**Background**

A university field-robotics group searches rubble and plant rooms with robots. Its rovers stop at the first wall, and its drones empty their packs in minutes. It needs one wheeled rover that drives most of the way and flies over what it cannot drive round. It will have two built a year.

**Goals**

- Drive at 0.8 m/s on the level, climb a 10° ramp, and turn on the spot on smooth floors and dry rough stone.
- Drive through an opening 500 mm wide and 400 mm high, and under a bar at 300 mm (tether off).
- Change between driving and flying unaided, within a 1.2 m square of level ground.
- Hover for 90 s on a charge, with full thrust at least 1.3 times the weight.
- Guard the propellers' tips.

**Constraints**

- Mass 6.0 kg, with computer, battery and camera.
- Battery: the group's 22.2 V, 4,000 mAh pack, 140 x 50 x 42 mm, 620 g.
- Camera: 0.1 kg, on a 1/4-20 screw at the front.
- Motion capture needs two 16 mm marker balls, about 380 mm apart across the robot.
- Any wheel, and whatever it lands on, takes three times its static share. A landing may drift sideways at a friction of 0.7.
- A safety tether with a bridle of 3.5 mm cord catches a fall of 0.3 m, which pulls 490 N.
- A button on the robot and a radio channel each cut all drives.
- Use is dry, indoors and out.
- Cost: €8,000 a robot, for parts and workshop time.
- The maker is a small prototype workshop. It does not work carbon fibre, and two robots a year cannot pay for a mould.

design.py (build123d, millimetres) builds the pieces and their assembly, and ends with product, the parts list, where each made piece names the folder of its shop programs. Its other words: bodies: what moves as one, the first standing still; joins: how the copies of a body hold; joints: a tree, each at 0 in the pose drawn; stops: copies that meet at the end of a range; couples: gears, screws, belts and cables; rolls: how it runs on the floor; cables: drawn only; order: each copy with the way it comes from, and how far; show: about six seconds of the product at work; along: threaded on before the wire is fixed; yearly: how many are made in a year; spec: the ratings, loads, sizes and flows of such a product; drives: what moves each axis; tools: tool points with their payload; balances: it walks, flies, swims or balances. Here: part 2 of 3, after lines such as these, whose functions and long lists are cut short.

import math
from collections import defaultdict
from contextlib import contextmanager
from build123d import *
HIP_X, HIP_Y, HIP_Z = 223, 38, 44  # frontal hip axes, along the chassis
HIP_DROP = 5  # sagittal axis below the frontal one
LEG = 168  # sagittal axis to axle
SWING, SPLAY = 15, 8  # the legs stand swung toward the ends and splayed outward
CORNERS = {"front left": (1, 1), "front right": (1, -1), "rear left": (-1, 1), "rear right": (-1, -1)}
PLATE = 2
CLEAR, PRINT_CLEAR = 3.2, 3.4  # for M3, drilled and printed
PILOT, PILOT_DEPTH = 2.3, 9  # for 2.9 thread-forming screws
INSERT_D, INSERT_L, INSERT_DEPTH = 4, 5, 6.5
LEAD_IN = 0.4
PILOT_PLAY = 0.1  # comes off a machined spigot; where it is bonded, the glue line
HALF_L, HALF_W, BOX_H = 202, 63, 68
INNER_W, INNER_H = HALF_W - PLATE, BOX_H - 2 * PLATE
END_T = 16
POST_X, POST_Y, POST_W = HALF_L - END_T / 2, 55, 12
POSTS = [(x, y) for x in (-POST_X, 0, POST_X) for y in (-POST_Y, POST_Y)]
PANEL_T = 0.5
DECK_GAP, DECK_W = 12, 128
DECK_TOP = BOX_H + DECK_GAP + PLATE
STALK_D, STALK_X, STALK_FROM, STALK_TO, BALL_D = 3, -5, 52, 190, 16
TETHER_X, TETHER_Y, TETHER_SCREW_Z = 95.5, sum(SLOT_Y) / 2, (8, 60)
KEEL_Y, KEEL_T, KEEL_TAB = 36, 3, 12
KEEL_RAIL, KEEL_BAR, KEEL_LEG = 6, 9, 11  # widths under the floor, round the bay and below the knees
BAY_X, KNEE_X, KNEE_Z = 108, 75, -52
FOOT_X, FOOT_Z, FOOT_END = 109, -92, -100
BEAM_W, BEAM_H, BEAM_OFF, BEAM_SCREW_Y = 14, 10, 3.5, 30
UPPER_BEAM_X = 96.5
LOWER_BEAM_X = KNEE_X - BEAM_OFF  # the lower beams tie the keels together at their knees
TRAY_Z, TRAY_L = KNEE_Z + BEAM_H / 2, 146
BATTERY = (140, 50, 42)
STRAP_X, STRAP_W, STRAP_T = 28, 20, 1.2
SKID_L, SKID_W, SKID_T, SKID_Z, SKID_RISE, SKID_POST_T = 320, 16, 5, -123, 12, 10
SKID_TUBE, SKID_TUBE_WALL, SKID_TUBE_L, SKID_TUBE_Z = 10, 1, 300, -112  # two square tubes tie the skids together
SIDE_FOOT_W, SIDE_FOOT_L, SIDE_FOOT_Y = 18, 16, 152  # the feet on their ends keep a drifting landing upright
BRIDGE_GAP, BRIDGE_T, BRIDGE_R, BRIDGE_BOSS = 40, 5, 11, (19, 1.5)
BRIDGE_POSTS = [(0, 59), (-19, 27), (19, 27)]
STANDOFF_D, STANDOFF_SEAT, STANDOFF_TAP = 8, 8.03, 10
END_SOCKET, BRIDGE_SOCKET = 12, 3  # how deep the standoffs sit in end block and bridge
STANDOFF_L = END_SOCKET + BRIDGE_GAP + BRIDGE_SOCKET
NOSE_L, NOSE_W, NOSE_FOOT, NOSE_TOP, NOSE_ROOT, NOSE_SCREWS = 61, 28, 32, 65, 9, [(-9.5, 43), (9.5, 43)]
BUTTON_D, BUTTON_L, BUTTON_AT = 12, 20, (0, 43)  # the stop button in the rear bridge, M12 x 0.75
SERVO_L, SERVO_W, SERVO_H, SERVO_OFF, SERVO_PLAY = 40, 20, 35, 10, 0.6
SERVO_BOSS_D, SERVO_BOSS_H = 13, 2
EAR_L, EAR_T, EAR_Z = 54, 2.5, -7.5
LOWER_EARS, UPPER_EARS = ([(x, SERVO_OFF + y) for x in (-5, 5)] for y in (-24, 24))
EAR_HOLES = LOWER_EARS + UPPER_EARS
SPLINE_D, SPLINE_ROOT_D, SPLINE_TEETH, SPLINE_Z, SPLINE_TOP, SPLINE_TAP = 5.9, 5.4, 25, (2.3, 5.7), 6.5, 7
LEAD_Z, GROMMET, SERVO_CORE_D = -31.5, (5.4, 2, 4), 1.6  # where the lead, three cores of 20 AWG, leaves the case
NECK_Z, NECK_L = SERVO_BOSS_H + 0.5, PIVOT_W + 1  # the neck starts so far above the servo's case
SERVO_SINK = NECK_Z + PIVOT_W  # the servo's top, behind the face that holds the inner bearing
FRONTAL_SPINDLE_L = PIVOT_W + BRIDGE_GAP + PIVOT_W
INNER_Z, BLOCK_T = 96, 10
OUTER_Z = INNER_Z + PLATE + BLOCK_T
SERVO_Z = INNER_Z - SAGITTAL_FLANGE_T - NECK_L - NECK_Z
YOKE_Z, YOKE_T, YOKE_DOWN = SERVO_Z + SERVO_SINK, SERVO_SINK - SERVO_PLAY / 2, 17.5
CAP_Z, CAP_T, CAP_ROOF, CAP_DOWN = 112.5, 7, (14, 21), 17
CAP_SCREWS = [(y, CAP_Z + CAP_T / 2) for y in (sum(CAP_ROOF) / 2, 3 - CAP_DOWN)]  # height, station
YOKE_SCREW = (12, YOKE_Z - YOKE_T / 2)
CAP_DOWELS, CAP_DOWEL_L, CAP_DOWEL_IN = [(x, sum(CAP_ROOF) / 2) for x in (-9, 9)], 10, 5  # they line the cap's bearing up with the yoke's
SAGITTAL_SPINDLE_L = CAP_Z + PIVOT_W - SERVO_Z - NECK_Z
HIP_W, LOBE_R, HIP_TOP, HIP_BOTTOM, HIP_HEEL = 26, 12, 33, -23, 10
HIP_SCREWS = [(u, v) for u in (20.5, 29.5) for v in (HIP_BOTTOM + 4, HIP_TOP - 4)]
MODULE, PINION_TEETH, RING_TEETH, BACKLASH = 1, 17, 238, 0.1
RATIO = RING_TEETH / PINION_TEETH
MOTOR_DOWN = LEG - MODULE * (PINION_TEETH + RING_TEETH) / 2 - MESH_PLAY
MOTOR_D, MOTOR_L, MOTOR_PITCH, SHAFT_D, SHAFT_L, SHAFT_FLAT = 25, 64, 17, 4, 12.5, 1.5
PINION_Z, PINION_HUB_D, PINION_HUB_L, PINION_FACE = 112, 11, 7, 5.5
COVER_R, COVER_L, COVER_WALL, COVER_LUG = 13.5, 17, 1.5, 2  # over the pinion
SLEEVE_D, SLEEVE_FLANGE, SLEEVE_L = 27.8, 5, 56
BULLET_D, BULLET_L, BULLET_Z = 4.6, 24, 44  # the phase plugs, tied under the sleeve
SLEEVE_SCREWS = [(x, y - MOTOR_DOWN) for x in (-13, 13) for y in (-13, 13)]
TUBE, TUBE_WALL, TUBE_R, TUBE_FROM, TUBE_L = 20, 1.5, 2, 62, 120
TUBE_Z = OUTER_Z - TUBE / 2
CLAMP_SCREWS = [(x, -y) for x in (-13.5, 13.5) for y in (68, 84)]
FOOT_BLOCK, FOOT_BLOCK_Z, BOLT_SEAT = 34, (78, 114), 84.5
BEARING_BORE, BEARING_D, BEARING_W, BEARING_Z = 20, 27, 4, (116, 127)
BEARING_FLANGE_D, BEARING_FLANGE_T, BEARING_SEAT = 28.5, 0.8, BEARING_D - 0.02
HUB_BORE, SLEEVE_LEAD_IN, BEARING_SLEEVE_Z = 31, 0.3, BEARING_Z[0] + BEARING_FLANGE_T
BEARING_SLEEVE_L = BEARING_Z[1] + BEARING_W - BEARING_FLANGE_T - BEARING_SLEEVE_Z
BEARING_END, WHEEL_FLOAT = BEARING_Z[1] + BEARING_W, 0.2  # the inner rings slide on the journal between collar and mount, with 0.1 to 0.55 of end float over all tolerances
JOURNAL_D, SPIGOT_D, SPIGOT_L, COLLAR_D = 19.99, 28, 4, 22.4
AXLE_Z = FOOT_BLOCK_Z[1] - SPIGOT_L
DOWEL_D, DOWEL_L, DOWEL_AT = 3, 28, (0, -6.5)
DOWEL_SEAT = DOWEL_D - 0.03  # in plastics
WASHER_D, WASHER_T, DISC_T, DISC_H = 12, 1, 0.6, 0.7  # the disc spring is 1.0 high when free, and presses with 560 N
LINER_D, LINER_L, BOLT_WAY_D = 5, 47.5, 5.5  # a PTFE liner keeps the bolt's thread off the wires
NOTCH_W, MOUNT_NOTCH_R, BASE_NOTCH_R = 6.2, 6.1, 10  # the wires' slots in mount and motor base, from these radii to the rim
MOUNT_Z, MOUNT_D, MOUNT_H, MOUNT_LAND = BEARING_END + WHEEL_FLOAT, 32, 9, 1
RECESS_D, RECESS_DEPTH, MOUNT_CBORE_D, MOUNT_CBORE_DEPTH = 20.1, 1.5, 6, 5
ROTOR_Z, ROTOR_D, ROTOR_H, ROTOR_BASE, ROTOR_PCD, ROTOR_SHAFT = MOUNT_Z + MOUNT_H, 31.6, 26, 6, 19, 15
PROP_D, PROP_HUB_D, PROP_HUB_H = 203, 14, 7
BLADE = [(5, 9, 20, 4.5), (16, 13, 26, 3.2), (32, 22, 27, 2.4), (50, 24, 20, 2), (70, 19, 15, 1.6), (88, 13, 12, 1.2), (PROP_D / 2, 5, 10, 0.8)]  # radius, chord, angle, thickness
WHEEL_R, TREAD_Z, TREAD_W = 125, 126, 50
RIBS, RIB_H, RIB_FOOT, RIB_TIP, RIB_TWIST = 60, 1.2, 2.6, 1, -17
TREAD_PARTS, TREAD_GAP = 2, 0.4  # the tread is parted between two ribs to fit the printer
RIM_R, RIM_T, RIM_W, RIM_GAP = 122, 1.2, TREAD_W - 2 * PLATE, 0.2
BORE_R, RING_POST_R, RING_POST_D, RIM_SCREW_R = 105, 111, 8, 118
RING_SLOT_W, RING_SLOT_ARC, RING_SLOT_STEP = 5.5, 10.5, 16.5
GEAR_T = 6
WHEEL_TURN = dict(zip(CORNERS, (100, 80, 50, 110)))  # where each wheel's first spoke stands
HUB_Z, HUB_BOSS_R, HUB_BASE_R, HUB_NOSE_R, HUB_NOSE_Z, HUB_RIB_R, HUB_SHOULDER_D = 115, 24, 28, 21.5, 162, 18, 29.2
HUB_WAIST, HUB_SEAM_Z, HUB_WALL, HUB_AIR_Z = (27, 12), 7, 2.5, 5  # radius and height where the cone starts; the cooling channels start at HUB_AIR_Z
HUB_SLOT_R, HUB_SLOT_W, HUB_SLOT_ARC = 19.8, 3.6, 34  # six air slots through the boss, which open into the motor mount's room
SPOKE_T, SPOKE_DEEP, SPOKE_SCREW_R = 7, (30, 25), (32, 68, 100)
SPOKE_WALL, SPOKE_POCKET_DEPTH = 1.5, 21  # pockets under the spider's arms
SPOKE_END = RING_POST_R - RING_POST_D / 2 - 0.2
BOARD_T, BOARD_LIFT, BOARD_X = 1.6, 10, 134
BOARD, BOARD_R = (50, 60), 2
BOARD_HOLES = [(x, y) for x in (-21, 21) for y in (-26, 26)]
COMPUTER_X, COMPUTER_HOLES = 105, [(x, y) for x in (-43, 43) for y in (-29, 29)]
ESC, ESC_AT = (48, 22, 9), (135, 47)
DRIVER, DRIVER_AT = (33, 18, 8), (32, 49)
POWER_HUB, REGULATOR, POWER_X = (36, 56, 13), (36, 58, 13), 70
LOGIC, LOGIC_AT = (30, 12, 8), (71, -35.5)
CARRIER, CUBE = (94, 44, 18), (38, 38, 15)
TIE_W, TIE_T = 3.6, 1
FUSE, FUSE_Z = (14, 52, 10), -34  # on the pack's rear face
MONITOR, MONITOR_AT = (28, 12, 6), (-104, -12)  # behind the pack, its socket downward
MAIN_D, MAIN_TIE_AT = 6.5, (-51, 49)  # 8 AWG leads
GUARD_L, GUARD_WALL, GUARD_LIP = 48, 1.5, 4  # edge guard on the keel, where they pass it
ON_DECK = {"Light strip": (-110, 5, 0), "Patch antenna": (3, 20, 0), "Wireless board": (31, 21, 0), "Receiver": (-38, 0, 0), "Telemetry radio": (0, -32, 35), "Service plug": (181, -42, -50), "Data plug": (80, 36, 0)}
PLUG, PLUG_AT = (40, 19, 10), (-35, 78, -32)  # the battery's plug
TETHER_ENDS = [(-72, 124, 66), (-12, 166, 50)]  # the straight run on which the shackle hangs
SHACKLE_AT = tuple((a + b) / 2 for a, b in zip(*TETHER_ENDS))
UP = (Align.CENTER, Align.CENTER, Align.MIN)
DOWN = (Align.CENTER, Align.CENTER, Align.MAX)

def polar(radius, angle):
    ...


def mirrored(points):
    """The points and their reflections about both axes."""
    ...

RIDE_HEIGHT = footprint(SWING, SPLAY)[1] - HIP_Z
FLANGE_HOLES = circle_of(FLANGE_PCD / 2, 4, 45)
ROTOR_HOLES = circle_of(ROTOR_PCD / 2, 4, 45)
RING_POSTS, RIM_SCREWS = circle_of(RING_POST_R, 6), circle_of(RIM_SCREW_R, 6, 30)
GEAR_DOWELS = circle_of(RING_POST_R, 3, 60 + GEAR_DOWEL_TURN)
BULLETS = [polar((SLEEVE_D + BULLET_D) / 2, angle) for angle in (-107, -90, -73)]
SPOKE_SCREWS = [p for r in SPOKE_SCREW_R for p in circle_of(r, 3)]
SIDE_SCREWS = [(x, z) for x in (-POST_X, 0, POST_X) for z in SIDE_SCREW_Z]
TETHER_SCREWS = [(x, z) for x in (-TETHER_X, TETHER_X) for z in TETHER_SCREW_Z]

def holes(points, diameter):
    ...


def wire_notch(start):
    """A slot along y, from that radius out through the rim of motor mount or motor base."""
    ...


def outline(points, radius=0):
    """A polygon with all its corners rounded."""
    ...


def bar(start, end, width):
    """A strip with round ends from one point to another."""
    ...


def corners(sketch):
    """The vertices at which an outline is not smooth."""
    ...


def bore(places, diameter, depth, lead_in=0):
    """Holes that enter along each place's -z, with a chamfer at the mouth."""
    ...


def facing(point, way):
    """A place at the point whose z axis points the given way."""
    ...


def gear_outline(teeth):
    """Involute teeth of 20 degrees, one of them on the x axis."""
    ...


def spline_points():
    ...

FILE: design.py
def make_motor_mount():
    """The spindle bolt's nut and the rotor motor's seat; its recess seats on the axle's end, and its land faces the inner ring only"""
    back = (0, 0, -1)
    with BuildPart() as mount:
        with BuildSketch(Plane.XZ):
            add(outline([(0, 0), (COLLAR_D / 2, 0), (COLLAR_D / 2, MOUNT_LAND), (MOUNT_D / 2, MOUNT_LAND), (MOUNT_D / 2, MOUNT_H - LEAD_IN), (MOUNT_D / 2 - LEAD_IN, MOUNT_H), (0, MOUNT_H)]))
        revolve(axis=Axis.Z)
        bore([facing((0, 0, 0), back)], RECESS_D, RECESS_DEPTH)
        bore([facing((0, 0, 0), back)], 4, MOUNT_H)  # M4
        with BuildSketch():
            wire_notch(MOUNT_NOTCH_R)
        extrude(amount=MOUNT_H, mode=Mode.SUBTRACT)
        bore([facing((x, y, 0), back) for x, y in [DOWEL_AT] + ROTOR_HOLES], CLEAR, MOUNT_H)
        bore([facing((x, y, 0), back) for x, y in ROTOR_HOLES], MOUNT_CBORE_D, MOUNT_CBORE_DEPTH)
    return mount.part


def make_pinion():
    """An M3 set screw in its hub bears on the shaft's flat."""
    with BuildPart() as pinion:
        Cylinder(PINION_HUB_D / 2, PINION_HUB_L, align=UP)
        chamfer(pinion.edges().group_by(Axis.Z)[0], LEAD_IN)
        with BuildSketch(Plane.XY.offset(PINION_HUB_L)):
            add(gear_outline(PINION_TEETH))
        extrude(amount=PINION_FACE)
        bore([facing((0, 0, 0), (0, 0, -1))], SHAFT_D, PINION_HUB_L + PINION_FACE)
        bore([facing((PINION_HUB_D / 2, 0, PINION_HUB_L / 2), (1, 0, 0))], 3, PINION_HUB_D / 2)
    return pinion.part


def make_pinion_cover():
    """A cup over the pinion, cut away for ring gear and tread, with two lugs under the heads of the upper sleeve screws; z = 0 lies on the outer leg plate."""
    lugs = [(x, y + MOTOR_DOWN) for x, y in SLEEVE_SCREWS[1::2]]
    with BuildPart() as cover:
        Cylinder(COVER_R, COVER_L, align=UP)
        with BuildSketch():
            for lug in lugs:
                bar((0, 0), lug, 7)
        extrude(amount=COVER_LUG)
        bore([facing((0, 0, 0), (0, 0, -1))], 2 * (COVER_R - COVER_WALL), COVER_L - COVER_WALL)
        bore([Pos(x, y, COVER_LUG) for x, y in lugs], PRINT_CLEAR, COVER_LUG)
        for start, radius in ((TREAD_Z - GEAR_T, MODULE * (RING_TEETH / 2 + 1)), (TREAD_Z, WHEEL_R)):
            with Locations((0, MOTOR_DOWN - LEG, start - 3 - OUTER_Z - PLATE)):
                Cylinder(radius + 2, COVER_L, align=UP, mode=Mode.SUBTRACT)
    return cover.part


# Wheel: its origin is on the axle, z outward, a spoke along x


def arc_slot(radius, middle, arc, width, mode=Mode.ADD):
    SlotArc(Edge.make_three_point_arc(*[polar(radius, middle + side * arc / 2) for side in (-1, 0, 1)]), width, mode=mode)


def ring_slots():
    """Three curved slots between each two posts."""
    for k in range(6):
        for step in (-1, 0, 1):
            arc_slot(RING_POST_R, 60 * k + 30 + step * RING_SLOT_STEP, RING_SLOT_ARC, RING_SLOT_W, Mode.SUBTRACT)


def make_outer_ring():
    with BuildPart() as ring:
        with BuildSketch():
            Circle(RIM_R)
            holes([(0, 0)], 2 * BORE_R)
            ring_slots()
            holes(RING_POSTS + RIM_SCREWS, CLEAR)
        extrude(amount=PLATE)
    return ring.part


def make_spider():
    """The inboard ring, with three arms that back the spokes."""
    with BuildPart() as spider:
        with BuildSketch() as web:
            Circle(RIM_R)
            holes([(0, 0)], 2 * BORE_R)
            Circle(HUB_BASE_R + 2)
            with PolarLocations(BORE_R / 2 + 1, 3):
                Rectangle(BORE_R, SPOKE_T + 3)
            fillet(corners(web), 4)
            holes([(0, 0)], 2 * HUB_BOSS_R)
            holes(GEAR_DOWELS, DOWEL_D)
            ring_slots()
            holes(RING_POSTS + SPOKE_SCREWS, CLEAR)
        extrude(amount=PLATE)
    return spider.part


def gear_web():
    """The bore, slots, dowel holes and screw holes of the ring gear."""
    holes([(0, 0)], 2 * BORE_R)
    ring_slots()
    holes(GEAR_DOWELS, DOWEL_SEAT)
    holes(RING_POSTS, CLEAR)


def make_ring_gear():
    with BuildPart() as gear:
        with BuildSketch():
            add(gear_outline(RING_TEETH))
            gear_web()
        extrude(amount=GEAR_T)
    return gear.part


def make_hub():
    """A hollow cone with three blade spokes, which run on inside it as ribs. The propeller's wash enters at the nose, passes between these along the motor and its mount, and leaves by six vents and through the boss.
    The sleeve's bore and the boss that centres the spider are cut together. z = 0 lies on the spider."""
    base = TREAD_Z + PLATE
    foot, nose, lip, floor = HUB_Z - base, HUB_NOSE_Z - base, BEARING_SLEEVE_Z + BEARING_SLEEVE_L - base, MOUNT_Z - base
    seat, shoulder, boss = HUB_BORE / 2, HUB_SHOULDER_D / 2, HUB_BOSS_R - PILOT_PLAY / 2
    waist, rise = HUB_WAIST
    with BuildPart() as hub:
        with BuildSketch(Plane.XZ):
            add(outline([(HUB_RIB_R, 0), (SPOKE_END, 0), (SPOKE_END, SPOKE_DEEP[1]), (HUB_RIB_R, SPOKE_DEEP[0])]))
        extrude(amount=SPOKE_T / 2, both=True)
        fillet(hub.edges().sort_by(SortBy.LENGTH)[-2:], SPOKE_T / 2 - 0.5)
        with BuildSketch():
            for near, far in zip(SPOKE_SCREW_R, SPOKE_SCREW_R[1:]):
                with Locations(((near + far) / 2, 0)):
                    SlotOverall(far - near - SPOKE_T, SPOKE_T - 2 * SPOKE_WALL)
        extrude(amount=SPOKE_POCKET_DEPTH, mode=Mode.SUBTRACT)
        spoke = hub.part
        with PolarLocations(0, 2, start_angle=120, angular_range=240):
            add(spoke)
        with BuildSketch(Plane.XZ):
            add(outline([(seat + LEAD_IN, foot), (boss - 1, foot), (boss, foot + 1), (boss, 0), (HUB_BASE_R, 0), (HUB_BASE_R, HUB_SEAM_Z), (waist, HUB_SEAM_Z), (waist, rise), (HUB_NOSE_R, nose - 1),
                         (HUB_NOSE_R - 1, nose), (HUB_NOSE_R - HUB_WALL, nose), (HUB_NOSE_R - HUB_WALL, nose - 1), (waist - HUB_WALL, rise), (waist - HUB_WALL, HUB_AIR_Z), (HUB_SLOT_R, HUB_AIR_Z),
                         (HUB_SLOT_R, floor), (shoulder, floor), (shoulder, lip), (seat, lip), (seat, foot + LEAD_IN)]))
        revolve(axis=Axis.Z)
        with Locations((0, 0, 19)):
            with PolarLocations(HUB_NOSE_R + 1, 6, start_angle=30):
                Box(14, 9, 18, mode=Mode.SUBTRACT)
        with BuildSketch(Plane.XY.offset(foot)):
            for k in range(6):
                arc_slot(HUB_SLOT_R, 60 * k + 30, HUB_SLOT_ARC, HUB_SLOT_W)
        extrude(amount=HUB_AIR_Z - foot, mode=Mode.SUBTRACT)
        bore([facing((x, y, 0), (0, 0, -1)) for x, y in SPOKE_SCREWS], PILOT, PILOT_DEPTH)
    return hub.part


def make_rim_segment():
    """A third of the rim, with two posts across the wheel and two bosses for the outer ring."""
    start, arc = -15, 120 - math.degrees(RIM_GAP / RIM_R)
    with BuildPart() as segment:
        with BuildSketch(Plane.XZ.rotated((0, 0, start))):
            with Locations((RIM_R - RIM_T / 2, RIM_W / 2)):
                Rectangle(RIM_T, RIM_W)
        revolve(axis=Axis.Z, revolution_arc=arc)
        with BuildSketch():
            with Locations(*RING_POSTS[:2]):
                Circle(RING_POST_D / 2)
            with PolarLocations((RING_POST_R + RIM_R - RIM_T / 2) / 2, 2, angular_range=120):
                Rectangle(RIM_R - RIM_T / 2 - RING_POST_R, 3)
        extrude(amount=RIM_W)
        with Locations(*[(x, y, RIM_W) for x, y in RIM_SCREWS[:2]]):
            Cylinder(3.7, PILOT_DEPTH + 2, align=DOWN)
        bore([Pos(x, y, RIM_W) for x, y in RING_POSTS[:2] + RIM_SCREWS[:2]], PILOT, PILOT_DEPTH)
        bore([facing((x, y, 0), (0, 0, -1)) for x, y in RING_POSTS[:2]], PILOT, PILOT_DEPTH + 2)
    return segment.part


def make_tread():
    """Half of a thin nylon band with slanted ribs, slick enough for skid steering, cemented to the rim and the edges of both rings."""
    land, pitch = WHEEL_R - RIB_H, 360 / RIBS
    start, arc = -RIB_TWIST / 2, 360 / TREAD_PARTS - math.degrees(TREAD_GAP / RIM_R)
    section = outline([(land - 0.3, -RIB_FOOT / 2), (WHEEL_R, -RIB_TIP / 2), (WHEEL_R, RIB_TIP / 2), (land - 0.3, RIB_FOOT / 2)])
    sector = outline([polar(WHEEL_R + 10, start + arc * k / 6) for k in range(7)] + [polar(BORE_R, start + arc * k / 6) for k in range(6, -1, -1)])
    rib, share = (Solid.extrude_linear_with_rotation(shape.face(), (0, 0, 0), (0, 0, TREAD_W), RIB_TWIST) for shape in (section, sector))
    with BuildPart() as tread:
        with BuildSketch():
            Circle(land)
            holes([(0, 0)], 2 * RIM_R)
        extrude(amount=TREAD_W)
        add(share, mode=Mode.INTERSECT)
        with PolarLocations(0, RIBS // TREAD_PARTS, start + pitch / 2, 360 / TREAD_PARTS):
            add(rib)
    return tread.part


# Bought units


def make_servo_case():
    with BuildPart() as case:
        with BuildSketch():
            with Locations((0, SERVO_OFF)):
                RectangleRounded(SERVO_W, SERVO_L, 1.5)
        extrude(amount=-SERVO_H)
        for seam in (-11, -28):
            with BuildSketch(Plane.XY.offset(seam)):
                with Locations((0, SERVO_OFF)):
                    Rectangle(SERVO_W, SERVO_L)
                    RectangleRounded(SERVO_W - 0.6, SERVO_L - 0.6, 1.2, mode=Mode.SUBTRACT)
            extrude(amount=0.5, mode=Mode.SUBTRACT)
        with BuildSketch(Plane.XY.offset(EAR_Z)):
            with Locations((0, SERVO_OFF)):
                RectangleRounded(SERVO_W - 1, EAR_L, 2)
            holes(EAR_HOLES, 4)
        extrude(amount=EAR_T)
        with Locations((0, SERVO_OFF - SERVO_L / 2, LEAD_Z)):
            Box(*GROMMET, align=(Align.CENTER, Align.MAX, Align.CENTER))
        Cylinder(SERVO_BOSS_D / 2, SERVO_BOSS_H, align=UP)
        chamfer(case.edges().group_by(Axis.Z)[-1], 0.3)
        bore([Pos(0, 0, SERVO_BOSS_H)], SPLINE_D + 0.16, SERVO_BOSS_H + 9.05)
    return case.part


def make_servo_output():
    start, end = SPLINE_Z
    with BuildPart() as output:
        with Locations((0, 0, start)):
            Cylinder(SPLINE_D / 2 + 0.05, start + 9, align=DOWN)
        with BuildSketch(Plane.XY.offset(start)):
            add(outline(spline_points()))
        extrude(amount=end - start)
        Cylinder(SPLINE_ROOT_D / 2 - 0.2, SPLINE_TOP, align=UP)
        bore([Pos(0, 0, SPLINE_TOP)], 3, SPLINE_TAP)
    return output.part


def make_gearmotor():
    """Gearbox, motor and encoder, behind the mounting face."""
    with BuildPart() as motor:
        with BuildSketch(Plane.XZ):
            r = MOTOR_D / 2
            add(outline([(0, 2.5), (3.5, 2.5), (3.5, 0), (r, 0), (r, -21), (r - 0.3, -21), (r - 0.3, -52), (r - 0.1, -52), (r - 0.1, -MOTOR_L), (0, -MOTOR_L)]))
        revolve(axis=Axis.Z)
        bore([Pos(0, 0, 2.5)], SHAFT_D + 0.04, 12.55)
        bore([Pos(side * MOTOR_PITCH / 2, 0, 0) for side in (-1, 1)], 3, 6)
    return motor.part


def make_gearmotor_shaft():
    with BuildPart() as shaft:
        with Locations((0, 0, SHAFT_L)):
            Cylinder(SHAFT_D / 2 - 0.01, SHAFT_L + 10, align=DOWN)
        chamfer(shaft.edges().group_by(Axis.Z)[-1], 0.3)
        with Locations((SHAFT_FLAT + 1, 0, SHAFT_L)):
            Box(2, SHAFT_D, 9, align=DOWN, mode=Mode.SUBTRACT)
    return shaft.part


def make_rotor_stator():
    """Base, bearing tube and twelve wound teeth; the leads come off the windings through a notch in the base."""
    with BuildPart() as stator:
        Cylinder(15, ROTOR_BASE, align=UP)
        with BuildSketch():
            wire_notch(BASE_NOTCH_R)
        extrude(amount=ROTOR_BASE, mode=Mode.SUBTRACT)
        Cylinder(6, ROTOR_BASE + 16, align=UP)
        with BuildSketch(Plane.XY.offset(ROTOR_BASE + 2)):
            with PolarLocations(8.9, 12):
                Rectangle(7, 2.6)
            with PolarLocations(9.8, 12):
                RectangleRounded(3.8, 3.9, 0.8)
        extrude(amount=14)
        bore([Pos(0, 0, ROTOR_BASE + 16)], 4.06, ROTOR_BASE + 14.05)
        bore([facing((x, y, 0), (0, 0, -1)) for x, y in ROTOR_HOLES], 3, 5.5)
    return stator.part


def make_rotor_bell():
    """Magnet bell and M5 shaft."""
    r, crown = ROTOR_D / 2, ROTOR_H - 1
    with BuildPart() as bell:
        with BuildSketch(Plane.XZ):
            add(outline([(0, 2), (2, 2), (2, crown - 2), (13, crown - 2), (13, ROTOR_BASE + 0.5), (r, ROTOR_BASE + 0.5), (r, crown - 1.5), (r - 1.5, crown), (6, crown), (6, ROTOR_H), (2.5, ROTOR_H), (2.5, ROTOR_H + ROTOR_SHAFT), (0, ROTOR_H + ROTOR_SHAFT)]))
        revolve(axis=Axis.Z)
        with BuildSketch(Plane.XY.offset(crown)):
            with PolarLocations(0, 6):
                add(outline([(6.8, -2), (12.2, -4.2), (12.2, 4.2), (6.8, 2)], 1))
        extrude(amount=-2, mode=Mode.SUBTRACT)
    return bell.part


def make_propeller(hand):
    with BuildPart() as propeller:
        for radius, chord, angle, thickness in BLADE:
            with BuildSketch(Plane(origin=(radius, 0, PROP_HUB_H / 2), x_dir=(0, *polar(1, hand * angle)), z_dir=(1, 0, 0))):
                nose, tail = (hand * chord / 2, 0), (-hand * chord / 2, 0)
                with BuildLine():
                    for rise in (0.7, -0.3):
                        Spline(nose, (hand * chord / 4, rise * thickness), (-hand * chord / 8, 0.85 * rise * thickness), tail)
                make_face()
        blade = loft()
        add(blade, rotation=(0, 0, 180))
        Cylinder(PROP_HUB_D / 2, PROP_HUB_H, align=UP)
        bore([Pos(0, 0, PROP_HUB_H)], 5.05, PROP_HUB_H)
    return propeller.part


def make_right_propeller():
    return make_propeller(1)


def make_left_propeller():
    return make_propeller(-1)


def make_ring(inside, outside, width):
    """One ring of a ball bearing."""
    with BuildPart() as ring:
        with BuildSketch():
            Circle(outside / 2)
            holes([(0, 0)], inside)
        extrude(amount=width)
        chamfer(ring.edges().filter_by(GeomType.CIRCLE), 0.2)
    return ring.part


def make_flanged_ring():
    """The outer ring of a wheel bearing, with its flange at z = 0."""
    with BuildPart() as ring:
        Cylinder(BEARING_D / 2, BEARING_W, align=UP)
        chamfer(ring.edges().group_by(Axis.Z)[-1], 0.2)
        Cylinder(BEARING_FLANGE_D / 2, BEARING_FLANGE_T, align=UP)
        bore([Pos(0, 0, BEARING_W)], 22.7, BEARING_W)
    return ring.part


def make_disc_spring():
    """As fitted, with its rim on z = 0."""
    rim, eye = WASHER_D / 2, 2.1
    with BuildPart() as spring:
        with BuildSketch(Plane.XZ):
            add(outline([(rim, 0), (rim, DISC_T), (eye, DISC_H), (eye, DISC_H - DISC_T)]))
        revolve(axis=Axis.Z)
    return spring.part


def make_tube(inside, outside, length):
    """A spacer, washer or liner."""
    with BuildPart() as tube:
        with BuildSketch():
            Circle(outside / 2)
            holes([(0, 0)], inside)
        extrude(amount=length)
    return tube.part


def make_case(size, radius=1.5):
    """A potted, sleeved or boxed module, standing on z = 0."""
    with BuildPart() as case:
        with BuildSketch(Plane.YZ):
            with Locations((0, size[2] / 2)):
                RectangleRounded(size[1], size[2], radius)
        extrude(amount=size[0] / 2, both=True)
    return case.part


def make_module(size, parts, screws=()):
    """A bought circuit board; each part is (x, y, length, width, height)."""
    with BuildPart() as module:
        with BuildSketch():
            RectangleRounded(*size[:2], 1.5)
            if screws:
                holes(screws, CLEAR)
        extrude(amount=BOARD_T)
        for x, y, length, width, height in parts:
            with Locations((x, y, BOARD_T)):
                Box(length, width, height, align=UP)
    return module.part


def make_computer():
    fins = [(0, 4 * k - 18, 58, 1.4, 20) for k in range(10)]
    return make_module((100, 80), [(0, 0, 70, 45, 7), *fins, (-22, -33, 16, 14, 13), (-2, -33, 15, 14, 14), (18, -33, 15, 14, 14), (0, 35, 52, 5, 8)], COMPUTER_HOLES)


def make_joint_controller():
    return make_module(BOARD, [(0, 0, 25, 44, 5), (0, 0, 12, 12, 6.5), (-20, 0, 5, 42, 8), (20, 0, 5, 42, 8)], BOARD_HOLES)


def make_wheel_driver():
    height = DRIVER[2] - BOARD_T
    return make_module(DRIVER, [(-13, 0, 7, 15, height), (13, 0, 7, 15, height), (0, -3, 8, 8, 2), (0, 5, 12, 5, height)])


def make_cell_monitor():
    height = MONITOR[2] - BOARD_T
    return make_module(MONITOR, [(-5, 0, 17, 6, height), (10, 0, 5, 8, height)])


def make_wireless_board():
    return make_module((30, 33), [(-6, 6, 15, 17, 3), (7, -8, 14, 14, 2), (9, 8, 8, 7, 3)])


def make_telemetry_radio():
    return make_module((24, 28), [(0, 3, 16, 18, 4), (0, -11, 14, 5, 5)])


def make_receiver():
    return make_module((23, 15), [(2, 0, 8, 8, 1.5), (-9, 0, 4, 11, 4)])


def make_light_strip():
    return make_module((10, 110), [(0, 7 * k - 49, 5, 5, 1.4) for k in range(15)])


def make_flight_controller():
    """The sensor cube on its carrier."""
    with BuildPart() as controller:
        with BuildSketch():
            RectangleRounded(*CARRIER[:2], 4)
        extrude(amount=CARRIER[2])
        with BuildSketch(Plane.XY.offset(CARRIER[2])):
            RectangleRounded(*CUBE[:2], 3)
        extrude(amount=CUBE[2])
        chamfer(controller.edges().group_by(Axis.Z)[-1], 1.5)
    return controller.part


def make_band(width, under, height, breadth, thickness, radius):
    """A strap or cable tie round something that stands on a plate."""
    with BuildPart() as band:
        with BuildSketch(Plane.YZ):
            with Locations((0, (height - under) / 2)):
                RectangleRounded(width + 2 * thickness, height + under + 2 * thickness, radius + thickness)
                RectangleRounded(width, height + under, radius, mode=Mode.SUBTRACT)
        extrude(amount=breadth / 2, both=True)
    return band.part


def make_leg_tie():
    """Round the motor sleeve and the three phase plugs."""
    with BuildPart() as tie:
        for grow, mode in ((TIE_T, Mode.ADD), (0, Mode.SUBTRACT)):
            with BuildSketch():
                Circle(SLEEVE_D / 2 + grow)
                with Locations(*BULLETS):
                    Circle(BULLET_D / 2 + grow)
                make_hull()
            extrude(amount=TIE_W / 2, both=True, mode=mode)
    return tie.part


def make_edge_guard():
    """A rubber channel along x, over an edge that lies in z = 0 and faces up."""
    with BuildPart() as guard:
        with BuildSketch(Plane.YZ):
            with Locations((0, (GUARD_WALL - GUARD_LIP) / 2)):
                RectangleRounded(KEEL_T + 2 * GUARD_WALL, GUARD_LIP + GUARD_WALL, 1)
            with Locations((0, -GUARD_LIP / 2)):
                Rectangle(KEEL_T, GUARD_LIP, mode=Mode.SUBTRACT)
        extrude(amount=GUARD_L / 2, both=True)
    return guard.part


def make_stop_button():
    """Its bezel bears on z = 0."""
    with BuildPart() as button:
        Cylinder(7.5, 1.5, align=UP)
        Cylinder(6, 5, align=UP)
        fillet(button.edges().group_by(Axis.Z)[-1], 1.5)
        Cylinder(BUTTON_D / 2, BUTTON_L, align=DOWN)
    return button.part


def make_button_nut():
    with BuildPart() as nut:
        with BuildSketch():
            RegularPolygon(7, 6, major_radius=False)
            holes([(0, 0)], BUTTON_D)
        extrude(amount=3)
    return nut.part


def make_marker_ball():
    with BuildPart() as ball:
        Sphere(BALL_D / 2)
        bore([Pos()], STALK_D + 0.1, BALL_D / 2)
    return ball.part


def make_tether_shackle():
    """A swivel on the bridle, for the safety line."""
    with BuildPart() as shackle:
        with BuildSketch(Plane.XZ):
            add(outline([(1.8, -26), (3.5, -26), (7.5, -18), (7.5, -7), (4.5, -3), (4.5, 2), (8, 6), (8, 18), (3.5, 26), (1.8, 26)], 0.5))
        revolve(axis=Axis.Z)
    return shackle.part


def make_battery_plug():
    """Both halves, pushed together."""
    length, width, height = PLUG
    with BuildPart() as plug:
        with BuildSketch(Plane.YZ):
            RectangleRounded(width, height, 4)
        extrude(amount=length / 2, both=True)
        with BuildSketch(Plane.YZ.offset(-2)):
            Rectangle(width, height)
            RectangleRounded(width - 1.2, height - 1.2, 3.4, mode=Mode.SUBTRACT)
        extrude(amount=0.8, mode=Mode.SUBTRACT)
    return plug.part


# Fasteners


def make_screw(kind, d, length):
    """A button, cap or pan-head screw; the head bears on z = 0."""
    head, high = {"button": (0.95 * d, 0.55 * d), "cap": (0.75 * d + 0.5, d), "pan": (2.75, 2.4)}[kind]
    crown = {"button": 0.4 * d, "cap": head - 0.3, "pan": 1.8}[kind]
    rim = {"button": 0.25, "cap": high - 0.3, "pan": 1.1}[kind]
    tip, taper = (0.3, 2.3) if kind == "pan" else (0.38 * d, 0.12 * d)
    with BuildPart() as screw:
        with BuildSketch(Plane.XZ):
            with BuildLine():
                Polyline((crown, high), (0, high), (0, -length), (tip, -length), (d / 2, taper - length), (d / 2, 0), (head, 0), (head, rim))
                SagittaArc((head, rim), (crown, high), -0.1 * (head - crown))
            make_face()
        revolve(axis=Axis.Z)
        with BuildSketch(Plane.XY.offset(high)):
            if kind == "pan":
                Rectangle(2.8, 0.7)
                Rectangle(0.7, 2.8)
            else:
                RegularPolygon(d / 3 if kind == "button" else 0.25 * d + 0.5, 6, major_radius=False)
        extrude(amount=-0.6 * high, mode=Mode.SUBTRACT)
    return screw.part


def make_set_screw():
    with BuildPart() as screw:
        Cylinder(1.5, PINION_HUB_D / 2 - SHAFT_FLAT, align=DOWN)
        chamfer(screw.edges().group_by(Axis.Z)[0], 0.35)
        with BuildSketch():
            RegularPolygon(0.75, 6, major_radius=False)
        extrude(amount=-1.2, mode=Mode.SUBTRACT)
    return screw.part


def make_lock_nut(d, flats, body, height):
    with BuildPart() as nut:
        with BuildSketch():
            RegularPolygon(flats / 2, 6, major_radius=False)
        extrude(amount=body)
        with Locations((0, 0, body)):
            Cone(0.47 * flats, 0.4 * flats, height - body, align=UP)
        bore([Pos(0, 0, height)], d, height)
    return nut.part


def make_insert():
    with BuildPart() as insert:
        Cylinder(INSERT_D / 2, INSERT_L, align=DOWN)
        bore([Pos()], 3, INSERT_L)
    return insert.part


def make_pin(d, length):
    with BuildPart() as pin:
        Cylinder(d / 2, length, align=UP)
        chamfer(pin.edges().filter_by(GeomType.CIRCLE), d / 10)
    return pin.part


def make_bridge_standoff():
    """Round, tapped M3 at both ends."""
    with BuildPart() as standoff:
        Cylinder(STANDOFF_D / 2, STANDOFF_L, align=UP)
        chamfer(standoff.edges().filter_by(GeomType.CIRCLE), 0.3)
        bore([Pos(0, 0, STANDOFF_L), facing((0, 0, 0), (0, 0, -1))], 3, STANDOFF_TAP)
    return standoff.part


def make_standoff(length, stud=0):
    """An M3 hexagon standoff, tapped at both ends or with a stud below."""
    with BuildPart() as standoff:
        with BuildSketch():
            RegularPolygon(2.5, 6, major_radius=False)
        extrude(amount=length)
        bore([Pos(0, 0, length)], 3, length - 4 if stud else length)
        if stud:
            Cylinder(1.5, stud, align=DOWN)
    return standoff.part


# Assembly: each call of put places copies, gives them their body, and is one step of the order

places, bodies, order, joins = defaultdict(list), defaultdict(list), [], []
CHASSIS = Pos(0, 0, RIDE_HEIGHT)
FLIP = Rot(180, 0, 0)
TURNS = (Rot(0, 0, 0), Rot(0, 0, 180))


def point(frame, x=0, y=0, z=0):
    return [round(v, 4) for v in (frame * Pos(x, y, z)).position]


def way(frame, x=0, y=0, z=1):
    return [round(v, 6) for v in ((frame * Pos(x, y, z)).position - frame.position).normalized()]


def moves(frame, *steps):
    """A way out of several straight moves, each given along the frame's axes."""
    return [[round(v, 4) for v in (frame * Pos(step)).position - frame.position] for step in steps]


def at(frame, points, z=0, turn=Rot()):
    return [frame * Pos(x, y, z) * turn for x, y in points]


def fit(piece, body, frame):
    places[piece].append(frame)
    bodies[body].append(name := f"{piece}-{len(places[piece])}")
    return name


def put(piece, body, frames, come=(0, 0, 1), travel=40, **how):
    """Copies that come from one side, given along their own axes."""
    frames = frames if isinstance(frames, list) else [frames]
    names = [fit(piece, body, frame) for frame in frames]
    order.append({"put": names, **(how or {"from": way(frames[0], *come), "travel": travel})})
    return names if len(names) > 1 else names[0]


def put_unit(fixed, moving, frame, come=(0, 0, 1), travel=45, turn=Rot()):
    """The two parts of a motor or bearing, each (piece, body)."""
    names = [fit(*fixed, frame), fit(*moving, frame * turn)]
    order.append({"put": names, "from": way(frame, *come), "travel": travel})
    return names


def join(how, host, *copies):
    joins.extend([copy, host, how] for copy in copies)


@contextmanager
def aside(name, frame, come=(0, 0, 1), travel=60, **how):
    """What is put meanwhile is built on the bench, and then goes in as one."""
    start = len(order)
    yield
    order[start:] = [{"group": name, "steps": order[start:]}, {"put": ["@" + name], **(how or {"from": way(frame, *come), "travel": travel})}]


def end_frame(sx):
    """On an end block's outer face: z out of the robot, y up."""
    return CHASSIS * TURNS[sx < 0] * Pos(HALF_L, 0, 0) * Plane.YZ.location

class Corner:
    """The frames, bodies and drive parts of one leg."""

    def __init__(self, name, sx, sy):
        self.name, self.sx, self.sy, self.hand = name, sx, sy, sx * sy
        self.hip, self.leg, self.wheel, self.pinion, self.rotor = (f"{name} {link}" for link in ("hip", "leg", "wheel", "pinion", "rotor"))
        self.pivot = CHASSIS * Plane(origin=(sx * HIP_X, sy * HIP_Y, HIP_Z), x_dir=(0, sy, 0), z_dir=(sy, 0, 0)).location * Rot(0, 0, SPLAY)
        self.outward = self.pivot * Rot(0, 90 - 90 * self.hand, 0)  # z toward this end of the robot
        self.frontal = end_frame(sx) * Pos(self.hand * HIP_Y, HIP_Z, -SERVO_SINK) * Rot(0, 0, 180)
        self.on_hip = self.pivot * Pos(-HIP_Y, -HIP_DROP, 0) * Rot(0, 90, 0)
        self.on_leg = self.on_hip * Rot(0, 0, -self.hand * SWING)
        self.on_motor = self.on_leg * Pos(0, -MOTOR_DOWN, 0)
        self.on_axle = self.on_leg * Pos(0, -LEG, 0)
        self.parts = {}


corners_of = [Corner(name, *signs) for name, signs in CORNERS.items()]


def press_pivot(host, fixed, moving, frame, come, travel=10):
    join("press", host, put_unit(("Pivot outer ring", fixed), ("Pivot inner ring", moving), frame, come, travel)[0])


def build_ends():
    for sx, end in ((1, "front"), (-1, "rear")):
        frame = end_frame(sx)
        with aside(f"{end} end", frame, (0, 1, 0), 80):
            block = put("End block", "chassis", frame)
            join("press", block, *put("Insert", "chassis", [frame * facing((y, BOX_H - PLATE, -END_T / 2), (0, 1, 0)) for y in (-POST_Y, POST_Y)]))
            for c in (c for c in corners_of if c.sx == sx):
                join("press", block, *put("Insert", "chassis", at(c.frontal, EAR_HOLES, EAR_Z + EAR_T, FLIP)))
                press_pivot(block, "chassis", c.hip, c.frontal * Pos(0, 0, NECK_Z), (0, 0, 1))
                shaft = c.outward * Pos(0, 0, HALF_L - SERVO_SINK - HIP_X)
                c.parts["frontal"] = put_unit(("Servo case", "chassis"), ("Servo output", c.hip), c.frontal, (0, 0, -1), turn=c.frontal.inverse() * shaft)
                put("Frontal spindle", c.hip, shaft * Pos(0, 0, NECK_Z))
                put("Cap screw M3x50", c.hip, shaft * Pos(0, 0, NECK_Z + FRONTAL_SPINDLE_L), travel=55)
                put("Screw M3x8", "chassis", at(c.frontal, EAR_HOLES, EAR_Z, FLIP))  # last, when the servo has settled on the spindle
            standoffs = put("Bridge standoff", "chassis", at(frame, BRIDGE_POSTS, -END_SOCKET))
            put("Screw M3x10", "chassis", at(frame, BRIDGE_POSTS, -END_T, FLIP))
            for c in (c for c in corners_of if c.sx == sx):
                c.parts["stop"] = standoffs[0]


def build_frame():
    put("Floor", "chassis", CHASSIS)
    build_ends()
    for turn in TURNS:
        frame = CHASSIS * turn * Pos(0, POST_Y, PLATE)
        join("press", put("Mid post", "chassis", frame, travel=70), put("Insert", "chassis", frame * Pos(0, 0, INNER_H)))
    put("Cross beam", "chassis", [CHASSIS * turn * Pos(UPPER_BEAM_X, 0, PLATE) for turn in TURNS])
    put("Forming screw 9.5", "chassis", at(CHASSIS, POSTS + mirrored([(UPPER_BEAM_X - BEAM_OFF, BEAM_SCREW_Y)]), 0, FLIP))
    sides = [CHASSIS * turn * Plane.XZ.location for turn in TURNS]  # z points out of each side
    put("Keel", "chassis", [side * Pos(0, 0, KEEL_Y) for side in sides], (0, -1, 0), 80)
    with aside("tray", CHASSIS, (0, 0, -1)):
        put("Cross beam", "chassis", [CHASSIS * turn * Pos(LOWER_BEAM_X, 0, TRAY_Z - BEAM_H) for turn in TURNS])
        put("Battery tray", "chassis", CHASSIS * Pos(0, 0, TRAY_Z))
        put("Forming screw 9.5", "chassis", at(CHASSIS, mirrored([(LOWER_BEAM_X - BEAM_OFF, BEAM_SCREW_Y)]), TRAY_Z + PLATE))
    for side in sides:
        put("Forming screw 13", "chassis", at(side, [(sx * x, z) for sx in (-1, 1) for x, z in ((UPPER_BEAM_X + BEAM_OFF, PLATE + BEAM_H / 2), (KNEE_X, KNEE_Z))], KEEL_Y + KEEL_T))
    for side in sides:
        feet = [(x, FOOT_Z) for x in (-FOOT_X, 0, FOOT_X)]
        put("Skid", "chassis", side * Pos(0, 0, KEEL_Y))
        put("Screw M3x16", "chassis", at(side, feet, KEEL_Y + SKID_POST_T))
        put("Lock nut M3", "chassis", at(side, feet, KEEL_Y, FLIP), travel=15)
    for sx in (-1, 1):
        tube = put("Skid tube", "chassis", sides[0] * Pos(sx * FOOT_X, SKID_TUBE_Z, 0), travel=220)
        shoes = [put("Side foot", "chassis", side * Pos(hand * sx * FOOT_X, 0, SIDE_FOOT_Y)) for side, hand in zip(sides, (1, -1))]
        join("glue", tube, "Skid-1", "Skid-2", *shoes)
    return sides


def mount_board(piece, frame, screws):
    """A board on four standoffs; the frame lies on the plate's face."""
    put("Board standoff", "chassis", at(frame, screws), travel=15)
    put("Screw M3x6", "chassis", at(frame, screws, -PLATE, FLIP), travel=15)
    put(piece, "chassis", frame * Pos(0, 0, BOARD_LIFT), travel=70)
    put("Screw M3x6", "chassis", at(frame, screws, BOARD_LIFT + BOARD_T))


def build_electrics():
    """The rotor controllers are tied down."""
    floor = CHASSIS * Pos(0, 0, PLATE)
    put("Main lead tie", "chassis", floor * Pos(MAIN_TIE_AT), in_place="tied")  # captive in two slots; it draws the leads up against the floor
    monitor = CHASSIS * Pos(MONITOR_AT) * FLIP
    join("glue", "Floor-1", put("Cell monitor", "chassis", monitor, path=moves(monitor, (0, 0, 50), (-150, 0, 0))))  # in from the rear, over the skid tube
    for piece, spots in (("Flight controller", [(0, 0)]), ("Power hub", [(-POWER_X, 0)]), ("Regulator", [(POWER_X, 0)]), ("Logic regulator", [LOGIC_AT]), ("Wheel driver", mirrored([DRIVER_AT]))):
        for spot in at(floor, spots):
            join("glue", "Floor-1", put(piece, "chassis", spot, travel=70))
    for spot in at(floor, mirrored([ESC_AT])):
        controller = put("Rotor controller", "chassis", spot, travel=70)
        tie = put("Cable tie", "chassis", spot, in_place="tied")
        join("tie", tie, controller, "Floor-1")
    mount_board("Servo board", floor * Pos(-BOARD_X, 0, 0), BOARD_HOLES)
    mount_board("Joint controller", floor * Pos(BOARD_X, 0, 0), BOARD_HOLES)


def close_box(sides):
    for name, side, turn in zip(("right side", "left side"), sides, (Rot(), Rot(0, 180, 0) * Pos(0, 0, -PANEL_T))):
        with aside(name, side):
            frame = put("Side frame", "chassis", side * Pos(0, 0, INNER_W))
            put("Tether post", "chassis", [side * Plane(origin=(x, 0, TETHER_Y), x_dir=(-1, 0, 0), z_dir=(0, 1, 0)).location for x in (-TETHER_X, TETHER_X)], (0, -1, 0))
            put("Forming screw 9.5", "chassis", at(side, TETHER_SCREWS, HALF_W))
        put("Forming screw 9.5", "chassis", at(side, SIDE_SCREWS, HALF_W))
        for panel in ("Arrow panel", "Chevron panel"):
            join("glue", frame, put(panel, "chassis", side * Pos(0, BOX_H / 2, HALF_W) * turn, way(turn)))
    with aside("top", CHASSIS, travel=60):
        put("Top plate", "chassis", CHASSIS * Pos(0, 0, BOX_H - PLATE))
        mount_board("Computer", CHASSIS * Pos(COMPUTER_X, 0, BOX_H - PLATE) * FLIP, COMPUTER_HOLES)
    ends = mirrored([(POST_X, POST_Y)])
    put("Deck standoff", "chassis", at(CHASSIS, ends, BOX_H))
    for turn in TURNS:
        holder = put("Stalk holder", "chassis", CHASSIS * turn * Pos(0, POST_Y, BOX_H))
        along = CHASSIS * turn * facing((STALK_X, 0, BOX_H + DECK_GAP / 2), (0, 1, 0))
        stalk = put("Marker stalk", "chassis", along * Pos(0, 0, STALK_FROM))
        join("glue", stalk, holder, put("Marker ball", "chassis", along * Pos(0, 0, STALK_TO)))
    put("Deck", "chassis", CHASSIS * Pos(0, 0, DECK_TOP - PLATE))
    put("Screw M3x8", "chassis", at(CHASSIS, ends, DECK_TOP))
    put("Screw M3x20", "chassis", at(CHASSIS, mirrored([(0, POST_Y)]), DECK_TOP))
    for piece, (x, y, angle) in ON_DECK.items():
        module = put(piece, "chassis", CHASSIS * Pos(x, y, DECK_TOP) * Rot(0, 0, angle))
        if not piece.endswith("plug"):  # the plugs only lie there, on their leads
            join("glue", "Deck-1", module)


def build_hip(c):
    servo, shaft, face = c.on_hip * Pos(0, 0, SERVO_Z), c.on_leg * Pos(0, 0, SERVO_Z), c.on_hip * Pos(0, 0, YOKE_Z)
    with aside(c.hip, c.outward):
        block = put("Hip block", c.hip, c.pivot)
        join("press", block, *put("Insert", c.hip, at(servo, EAR_HOLES, EAR_Z)))
        c.parts["sagittal"] = put_unit(("Servo case", c.hip), ("Servo output", c.leg), servo, (-1, 0, 0), turn=servo.inverse() * shaft)
        with aside(f"{c.name} yoke", face):
            yoke = put("Hip yoke", c.hip, face)
            press_pivot(yoke, c.hip, c.leg, servo * Pos(0, 0, NECK_Z), (0, 0, 1))
            join("press", yoke, *put("Cap dowel", c.hip, at(face, CAP_DOWELS, -CAP_DOWEL_IN)))
        put("Sagittal spindle", c.leg, shaft * Pos(0, 0, NECK_Z))
        put("Cap screw M3x30", c.leg, shaft * Pos(0, 0, NECK_Z + SAGITTAL_SPINDLE_L))
        put("Screw M3x18", c.hip, at(face, LOWER_EARS))
        put("Screw M3x8", c.hip, at(servo, UPPER_EARS, EAR_Z + EAR_T))
        for side in (-1, 1):
            c.parts["cheek"] = put("Hip plate", c.hip, c.pivot * Pos(0, 0, side * (HIP_W + PLATE) / 2 - PLATE / 2), (0, 0, side))
            screws = HIP_SCREWS + [(YOKE_SCREW[1] - HIP_Y, YOKE_SCREW[0] - HIP_DROP)]
            put("Forming screw 9.5", c.hip, at(c.pivot, screws, side * (HIP_W / 2 + PLATE), Rot(90 - 90 * side, 0, 0)))
    put("Cap screw M3x35", c.hip, at(c.outward, FLANGE_HOLES, HIP_W / 2 + PLATE))


def build_bridge(sx, end):
    frame, own = end_frame(sx) * Pos(0, 0, BRIDGE_GAP), [c for c in corners_of if c.sx == sx]
    with aside(f"{end} bridge", frame):
        bridge = put("Bridge", "chassis", frame)
        for c in own:
            press_pivot(bridge, "chassis", c.hip, frame * Pos(c.hand * HIP_Y, HIP_Z, 0), (0, 0, -1))
        if sx > 0:
            put("Camera bracket", "chassis", frame * Pos(0, 0, BRIDGE_T))
            put("Forming screw 13", "chassis", at(frame, NOSE_SCREWS, 0, FLIP))
        else:
            put("Stop button", "chassis", at(frame, [BUTTON_AT], BRIDGE_T))
            put("Button nut", "chassis", at(frame, [BUTTON_AT], 0, FLIP))
    if sx > 0:
        put("Screw M3x18", "chassis", at(frame, BRIDGE_POSTS[:1], BRIDGE_T + NOSE_ROOT), travel=70)
    put("Screw M3x10", "chassis", at(frame, BRIDGE_POSTS[sx > 0:], BRIDGE_T))


def build_leg(c):
    leg, motor, axle, face = c.on_leg, c.on_motor, c.on_axle, OUTER_Z + PLATE
    # the leg slides onto its spindle hanging plumb, between the hip plates' arms, and is then swung to the flange's holes
    with aside(c.leg, leg, path=moves(leg, (0, 0, 100)), turn={"at": point(leg), "axis": way(leg), "angle": c.hand * SWING}):
        block = put("Leg block", c.leg, leg * Pos(0, 0, INNER_Z + PLATE))
        tube = put("Leg tube", c.leg, leg * Pos(0, -TUBE_FROM, TUBE_Z), (0, -1, 0))
        foot = put("Axle block", c.leg, axle * Pos(0, 0, FOOT_BLOCK_Z[0]), (0, -1, 0))
        join("glue", tube, block, foot)
        with aside(f"{c.name} axle", axle):
            journal = put("Axle", c.leg, axle * Pos(0, 0, AXLE_Z))
            join("press", journal, put("Dowel", c.leg, axle * Pos(*DOWEL_AT, OUTER_Z + 0.5)))
        join("glue", foot, journal)
        # both plates are bonded with toughened epoxy, the outer one to the tube too, so that the leg bends as one beam and the slotted screws hold only the motor and its sleeve
        outer = put("Outer leg plate", c.leg, leg * Pos(0, 0, OUTER_Z))
        join("glue", outer, block, tube)
        put("Clamp standoff", c.leg, at(leg, CLAMP_SCREWS, OUTER_Z - TUBE), (0, 0, -1))
        put("Screw M3x8", c.leg, at(leg, CLAMP_SCREWS, face))
        put("Clamp plate", c.leg, leg * Pos(0, 0, OUTER_Z - TUBE - PLATE), (0, 0, -1))
        put("Screw M3x8", c.leg, at(leg, CLAMP_SCREWS, OUTER_Z - TUBE - PLATE, FLIP))
        join("glue", block, put("Inner leg plate", c.leg, leg * Pos(0, 0, INNER_Z), (0, 0, -1)))
        mesh = Rot(0, 0, -90 - RATIO * (WHEEL_TURN[c.name] - 90) + 180 / PINION_TEETH)
        c.parts["wheel"] = put_unit(("Gearmotor", c.leg), ("Gearmotor shaft", c.pinion), motor * Pos(0, 0, OUTER_Z), (0, 0, -1), turn=mesh)
        put("Screw M3x6", c.leg, at(motor, [(-MOTOR_PITCH / 2, 0), (MOTOR_PITCH / 2, 0)], face))
        with aside(f"{c.name} sleeve", leg, (0, 0, -1), 70):
            c.parts["sleeve"] = put("Motor sleeve", c.leg, motor * Pos(0, 0, INNER_Z))
            join("press", c.parts["sleeve"], *put("Insert", c.leg, at(leg, SLEEVE_SCREWS, INNER_Z)))
        put("Screw M3x18", c.leg, at(leg, SLEEVE_SCREWS[::2], face))  # the upper two also hold the pinion cover
        pinion = motor * Pos(0, 0, PINION_Z) * mesh
        c.parts["pinion"] = put("Pinion", c.pinion, pinion)
        put("Set screw", c.pinion, pinion * facing((PINION_HUB_D / 2, 0, PINION_HUB_L / 2), (1, 0, 0)), travel=10)
        put("Pinion cover", c.leg, motor * Pos(0, 0, face))
        put("Screw M3x20", c.leg, at(leg, SLEEVE_SCREWS[1::2], face + COVER_LUG))
    put("Screw M3x18", c.leg, at(leg, FLANGE_HOLES, face))
    with aside(f"{c.name} cap", leg):
        cap = put("Hip cap", c.hip, c.on_hip * Pos(0, 0, CAP_Z))
        press_pivot(cap, c.hip, c.leg, c.on_hip * Pos(0, 0, CAP_Z), (0, 0, -1))
    for side in (-1, 1):
        put("Forming screw 9.5", c.hip, [c.on_hip * facing((side * (HIP_W / 2 + PLATE), y, z), (side, 0, 0)) for y, z in CAP_SCREWS], travel=15)


def build_wheel(c):
    axle = c.on_axle
    wheel = axle * Rot(0, 0, WHEEL_TURN[c.name])
    bearing = (("Wheel outer ring", c.wheel), ("Wheel inner ring", c.leg))
    with aside(c.wheel, axle, travel=70):
        hub = put("Hub", c.wheel, wheel * Pos(0, 0, TREAD_Z + PLATE))
        with aside(f"{c.name} bearings", axle, (0, 0, -1)):
            sleeve = put("Bearing sleeve", c.wheel, axle * Pos(0, 0, BEARING_SLEEVE_Z))
            join("press", sleeve, put_unit(*bearing, axle * Pos(0, 0, BEARING_Z[0]), (0, 0, -1))[0])
            join("press", sleeve, put_unit(*bearing, axle * Pos(0, 0, BEARING_END) * FLIP, (0, 0, -1))[0])
        join("glue", hub, sleeve)
        rim = [put("Spider", c.wheel, wheel * Pos(0, 0, TREAD_Z), (0, 0, -1))]
        put("Forming screw 9.5", c.wheel, at(wheel, SPOKE_SCREWS, TREAD_Z, FLIP))
        rim += [put("Rim segment", c.wheel, wheel * Rot(0, 0, 120 * k) * Pos(0, 0, TREAD_Z + PLATE), travel=60) for k in range(3)]
        with aside(f"{c.name} gear", axle, (0, 0, -1)):
            c.parts["gear"] = put("Ring gear", c.wheel, wheel * Pos(0, 0, TREAD_Z - GEAR_T))
            join("press", c.parts["gear"], *put("Gear dowel", c.wheel, at(wheel, GEAR_DOWELS, TREAD_Z - GEAR_T)))
        put("Forming screw 16", c.wheel, at(wheel, RING_POSTS, TREAD_Z - GEAR_T, FLIP))
        rim.append(put("Outer ring", c.wheel, wheel * Pos(0, 0, TREAD_Z + TREAD_W - PLATE)))
        put("Forming screw 9.5", c.wheel, at(wheel, RING_POSTS + RIM_SCREWS, TREAD_Z + TREAD_W))
        c.parts["tread"] = put("Tread", c.wheel, [axle * Rot(0, 0, c.hand * SWING - 180 + 360 * k / TREAD_PARTS) * Pos(0, 0, TREAD_Z) for k in range(TREAD_PARTS)], travel=60)
        for half in c.parts["tread"]:
            join("glue", half, rim[0], rim[-1])
    # the motor's leads go through the axle, plugs first, out at the foot of the leg, and back up the tube
    with aside(f"{c.name} rotor motor", axle):
        put("Motor mount", c.leg, axle * Pos(0, 0, MOUNT_Z))
        c.parts["rotor"] = put_unit(("Rotor stator", c.leg), ("Rotor bell", c.rotor), axle * Pos(0, 0, ROTOR_Z))
        put("Screw M3x8", c.leg, at(axle, ROTOR_HOLES, MOUNT_Z + MOUNT_CBORE_DEPTH, FLIP))
    # the preload runs through disc spring, washer, axle block, axle and mount, past the bearings; the spring follows the nylon as it beds in
    seat = axle * Pos(0, 0, BOLT_SEAT) * FLIP
    for piece, z in (("Wire liner", -LINER_L), ("Washer M4", 0), ("Spindle spring", WASHER_T), ("Spindle bolt", WASHER_T + DISC_H)):
        put(piece, c.leg, seat * Pos(0, 0, z), path=[*moves(seat, (0, 0, 65)), [0, 0, -140]])
    plugs = [put("Phase plug", c.leg, spot, (0, 0, -1)) for spot in at(c.on_motor, BULLETS, BULLET_Z)]
    join("tie", put("Leg tie", c.leg, c.on_motor * Pos(0, 0, BULLET_Z + BULLET_L / 2), in_place="tied"), c.parts["sleeve"], *plugs)


def fit_battery():
    tray = CHASSIS * Pos(0, 0, TRAY_Z + PLATE)
    knee, heel = Vector(-KNEE_X, KEEL_Y + KEEL_T / 2, KNEE_Z), Vector(-BAY_X, KEEL_Y + KEEL_T / 2, -KEEL_BAR / 2)
    strut = Plane(origin=(knee + heel) / 2, x_dir=heel - knee, z_dir=(heel - knee).cross(Vector(0, 1, 0)))
    join("glue", "Keel-2", put("Edge guard", "chassis", CHASSIS * strut.location * Pos(2, 0, KEEL_BAR / 2), travel=10))
    with aside("pack", tray, (1, 0, 0), 220):
        battery = put("Battery", "chassis", tray)
        join("glue", battery, put("Main fuse", "chassis", CHASSIS * Pos(-BATTERY[0] / 2, 0, FUSE_Z) * Rot(0, -90, 0)))
    for strap in put("Battery strap", "chassis", at(tray, [(-STRAP_X, 0), (STRAP_X, 0)]), in_place="tied"):
        join("tie", strap, battery, "Battery tray-1")
    put("Battery plug", "chassis", CHASSIS * Pos(PLUG_AT) * Rot(45, 0, 0), (0, 1, -1))
    start, end = map(Vector, TETHER_ENDS)
    put("Tether shackle", "chassis", CHASSIS * facing(SHACKLE_AT, end - start), in_place="tied")  # it hangs on its cords alone


def fit_propeller(c):
    """Diagonal pairs turn the same way."""
    seat = c.on_axle * Pos(0, 0, ROTOR_Z + ROTOR_H) * Rot(0, 0, WHEEL_TURN[c.name] + 55)
    put("Right propeller" if c.hand > 0 else "Left propeller", c.rotor, seat)
    put("Lock nut M5", c.rotor, seat * Pos(0, 0, PROP_HUB_H))


frame_sides = build_frame()
build_electrics()
close_box(frame_sides)
for corner in corners_of:
    build_hip(corner)
build_bridge(1, "front")
build_bridge(-1, "rear")
for corner in corners_of:
    build_leg(corner)
    build_wheel(corner)
fit_battery()
for corner in corners_of:
    fit_propeller(corner)


# Wiring. Places are in the chassis frame, or in a leg's.

cables = []
RED, BLACK, WHITE, YELLOW, ORANGE, BLUE, BROWN = (f"{colour} rubber" for colour in ("#c8262c", "#141414", "#e8e8e8", "#e6d27a", "#d9822b", "#2f62b0", "#4a2c1a"))
TWIN, SERVO_LEAD = (RED, BLACK), (ORANGE, RED, BROWN)


def lead(d, finish, *stations, radius=5, abreast=None):
    """A cable through the stations, (x, y, z) on the chassis or (body, place); its corners are rounded to so many diameters. Several finishes make cores side by side, which may start along abreast."""
    stations = [s if len(s) == 2 else ("chassis", point(CHASSIS, *s)) for s in stations]
    spots = [Vector(place) for _, place in stations]
    runs = [b - a for a, b in zip(spots, spots[1:])]
    turns = [0, *(math.tan(math.radians(a.get_angle(b)) / 2) for a, b in zip(runs, runs[1:])), 0]
    through = [(stations[0][0], spots[0], runs[0])]
    for k in range(1, len(runs)):
        reach = turns[k] * min(radius * d, *(runs[j].length / (turns[j] + turns[j + 1] or 1) for j in (k - 1, k)))
        through += [(stations[k][0], spots[k] + run.normalized() * side * reach, run) for side, run in ((-1, runs[k - 1]), (1, runs[k]))]
    through.append((stations[-1][0], spots[-1], runs[-1]))
    through = [now for before, now in zip([None, *through], through) if before is None or (now[1] - before[1]).length > 0.5]
    across = [Vector(abreast) if abreast else Plane(origin=(0, 0, 0), z_dir=runs[0]).x_dir]
    for (_, _, a), (_, _, b) in zip(through, through[1:]):
        across.append(across[-1].rotate(Axis((0, 0, 0), a.cross(b)), a.get_angle(b)) if a.get_angle(b) > 0.1 else across[-1])
    cores = finish if isinstance(finish, tuple) else (finish,)
    for k, core in enumerate(cores):
        shift = d * (k - (len(cores) - 1) / 2)
        cables.append({"d": d, "finish": core, "through": [[body, [round(v, 2) for v in spot + side * shift], [round(v, 3) for v in run.normalized()]] for (body, spot, run), side in zip(through, across)]})


def hop(d, finish, start, end, height, *lane, radius=5):
    """A cable that rises from one socket, follows a lane and drops into another."""
    lead(d, finish, start, (*start[:2], height), *[(x, y, height) for x, y in lane], (*end[:2], height), end, radius=radius)


HUB_TOP, REGULATOR_TOP, LOGIC_TOP, CARRIER_TOP, DRIVER_TOP = (PLATE + size[2] for size in (POWER_HUB, REGULATOR, LOGIC, CARRIER, DRIVER))
BOARD_TOP = PLATE + BOARD_LIFT + BOARD_T
HEADER_TOP, COMPUTER_BACK = BOARD_TOP + 8, BOX_H - PLATE - BOARD_LIFT
LANE_Y = 43.5  # outside the keels' centre posts
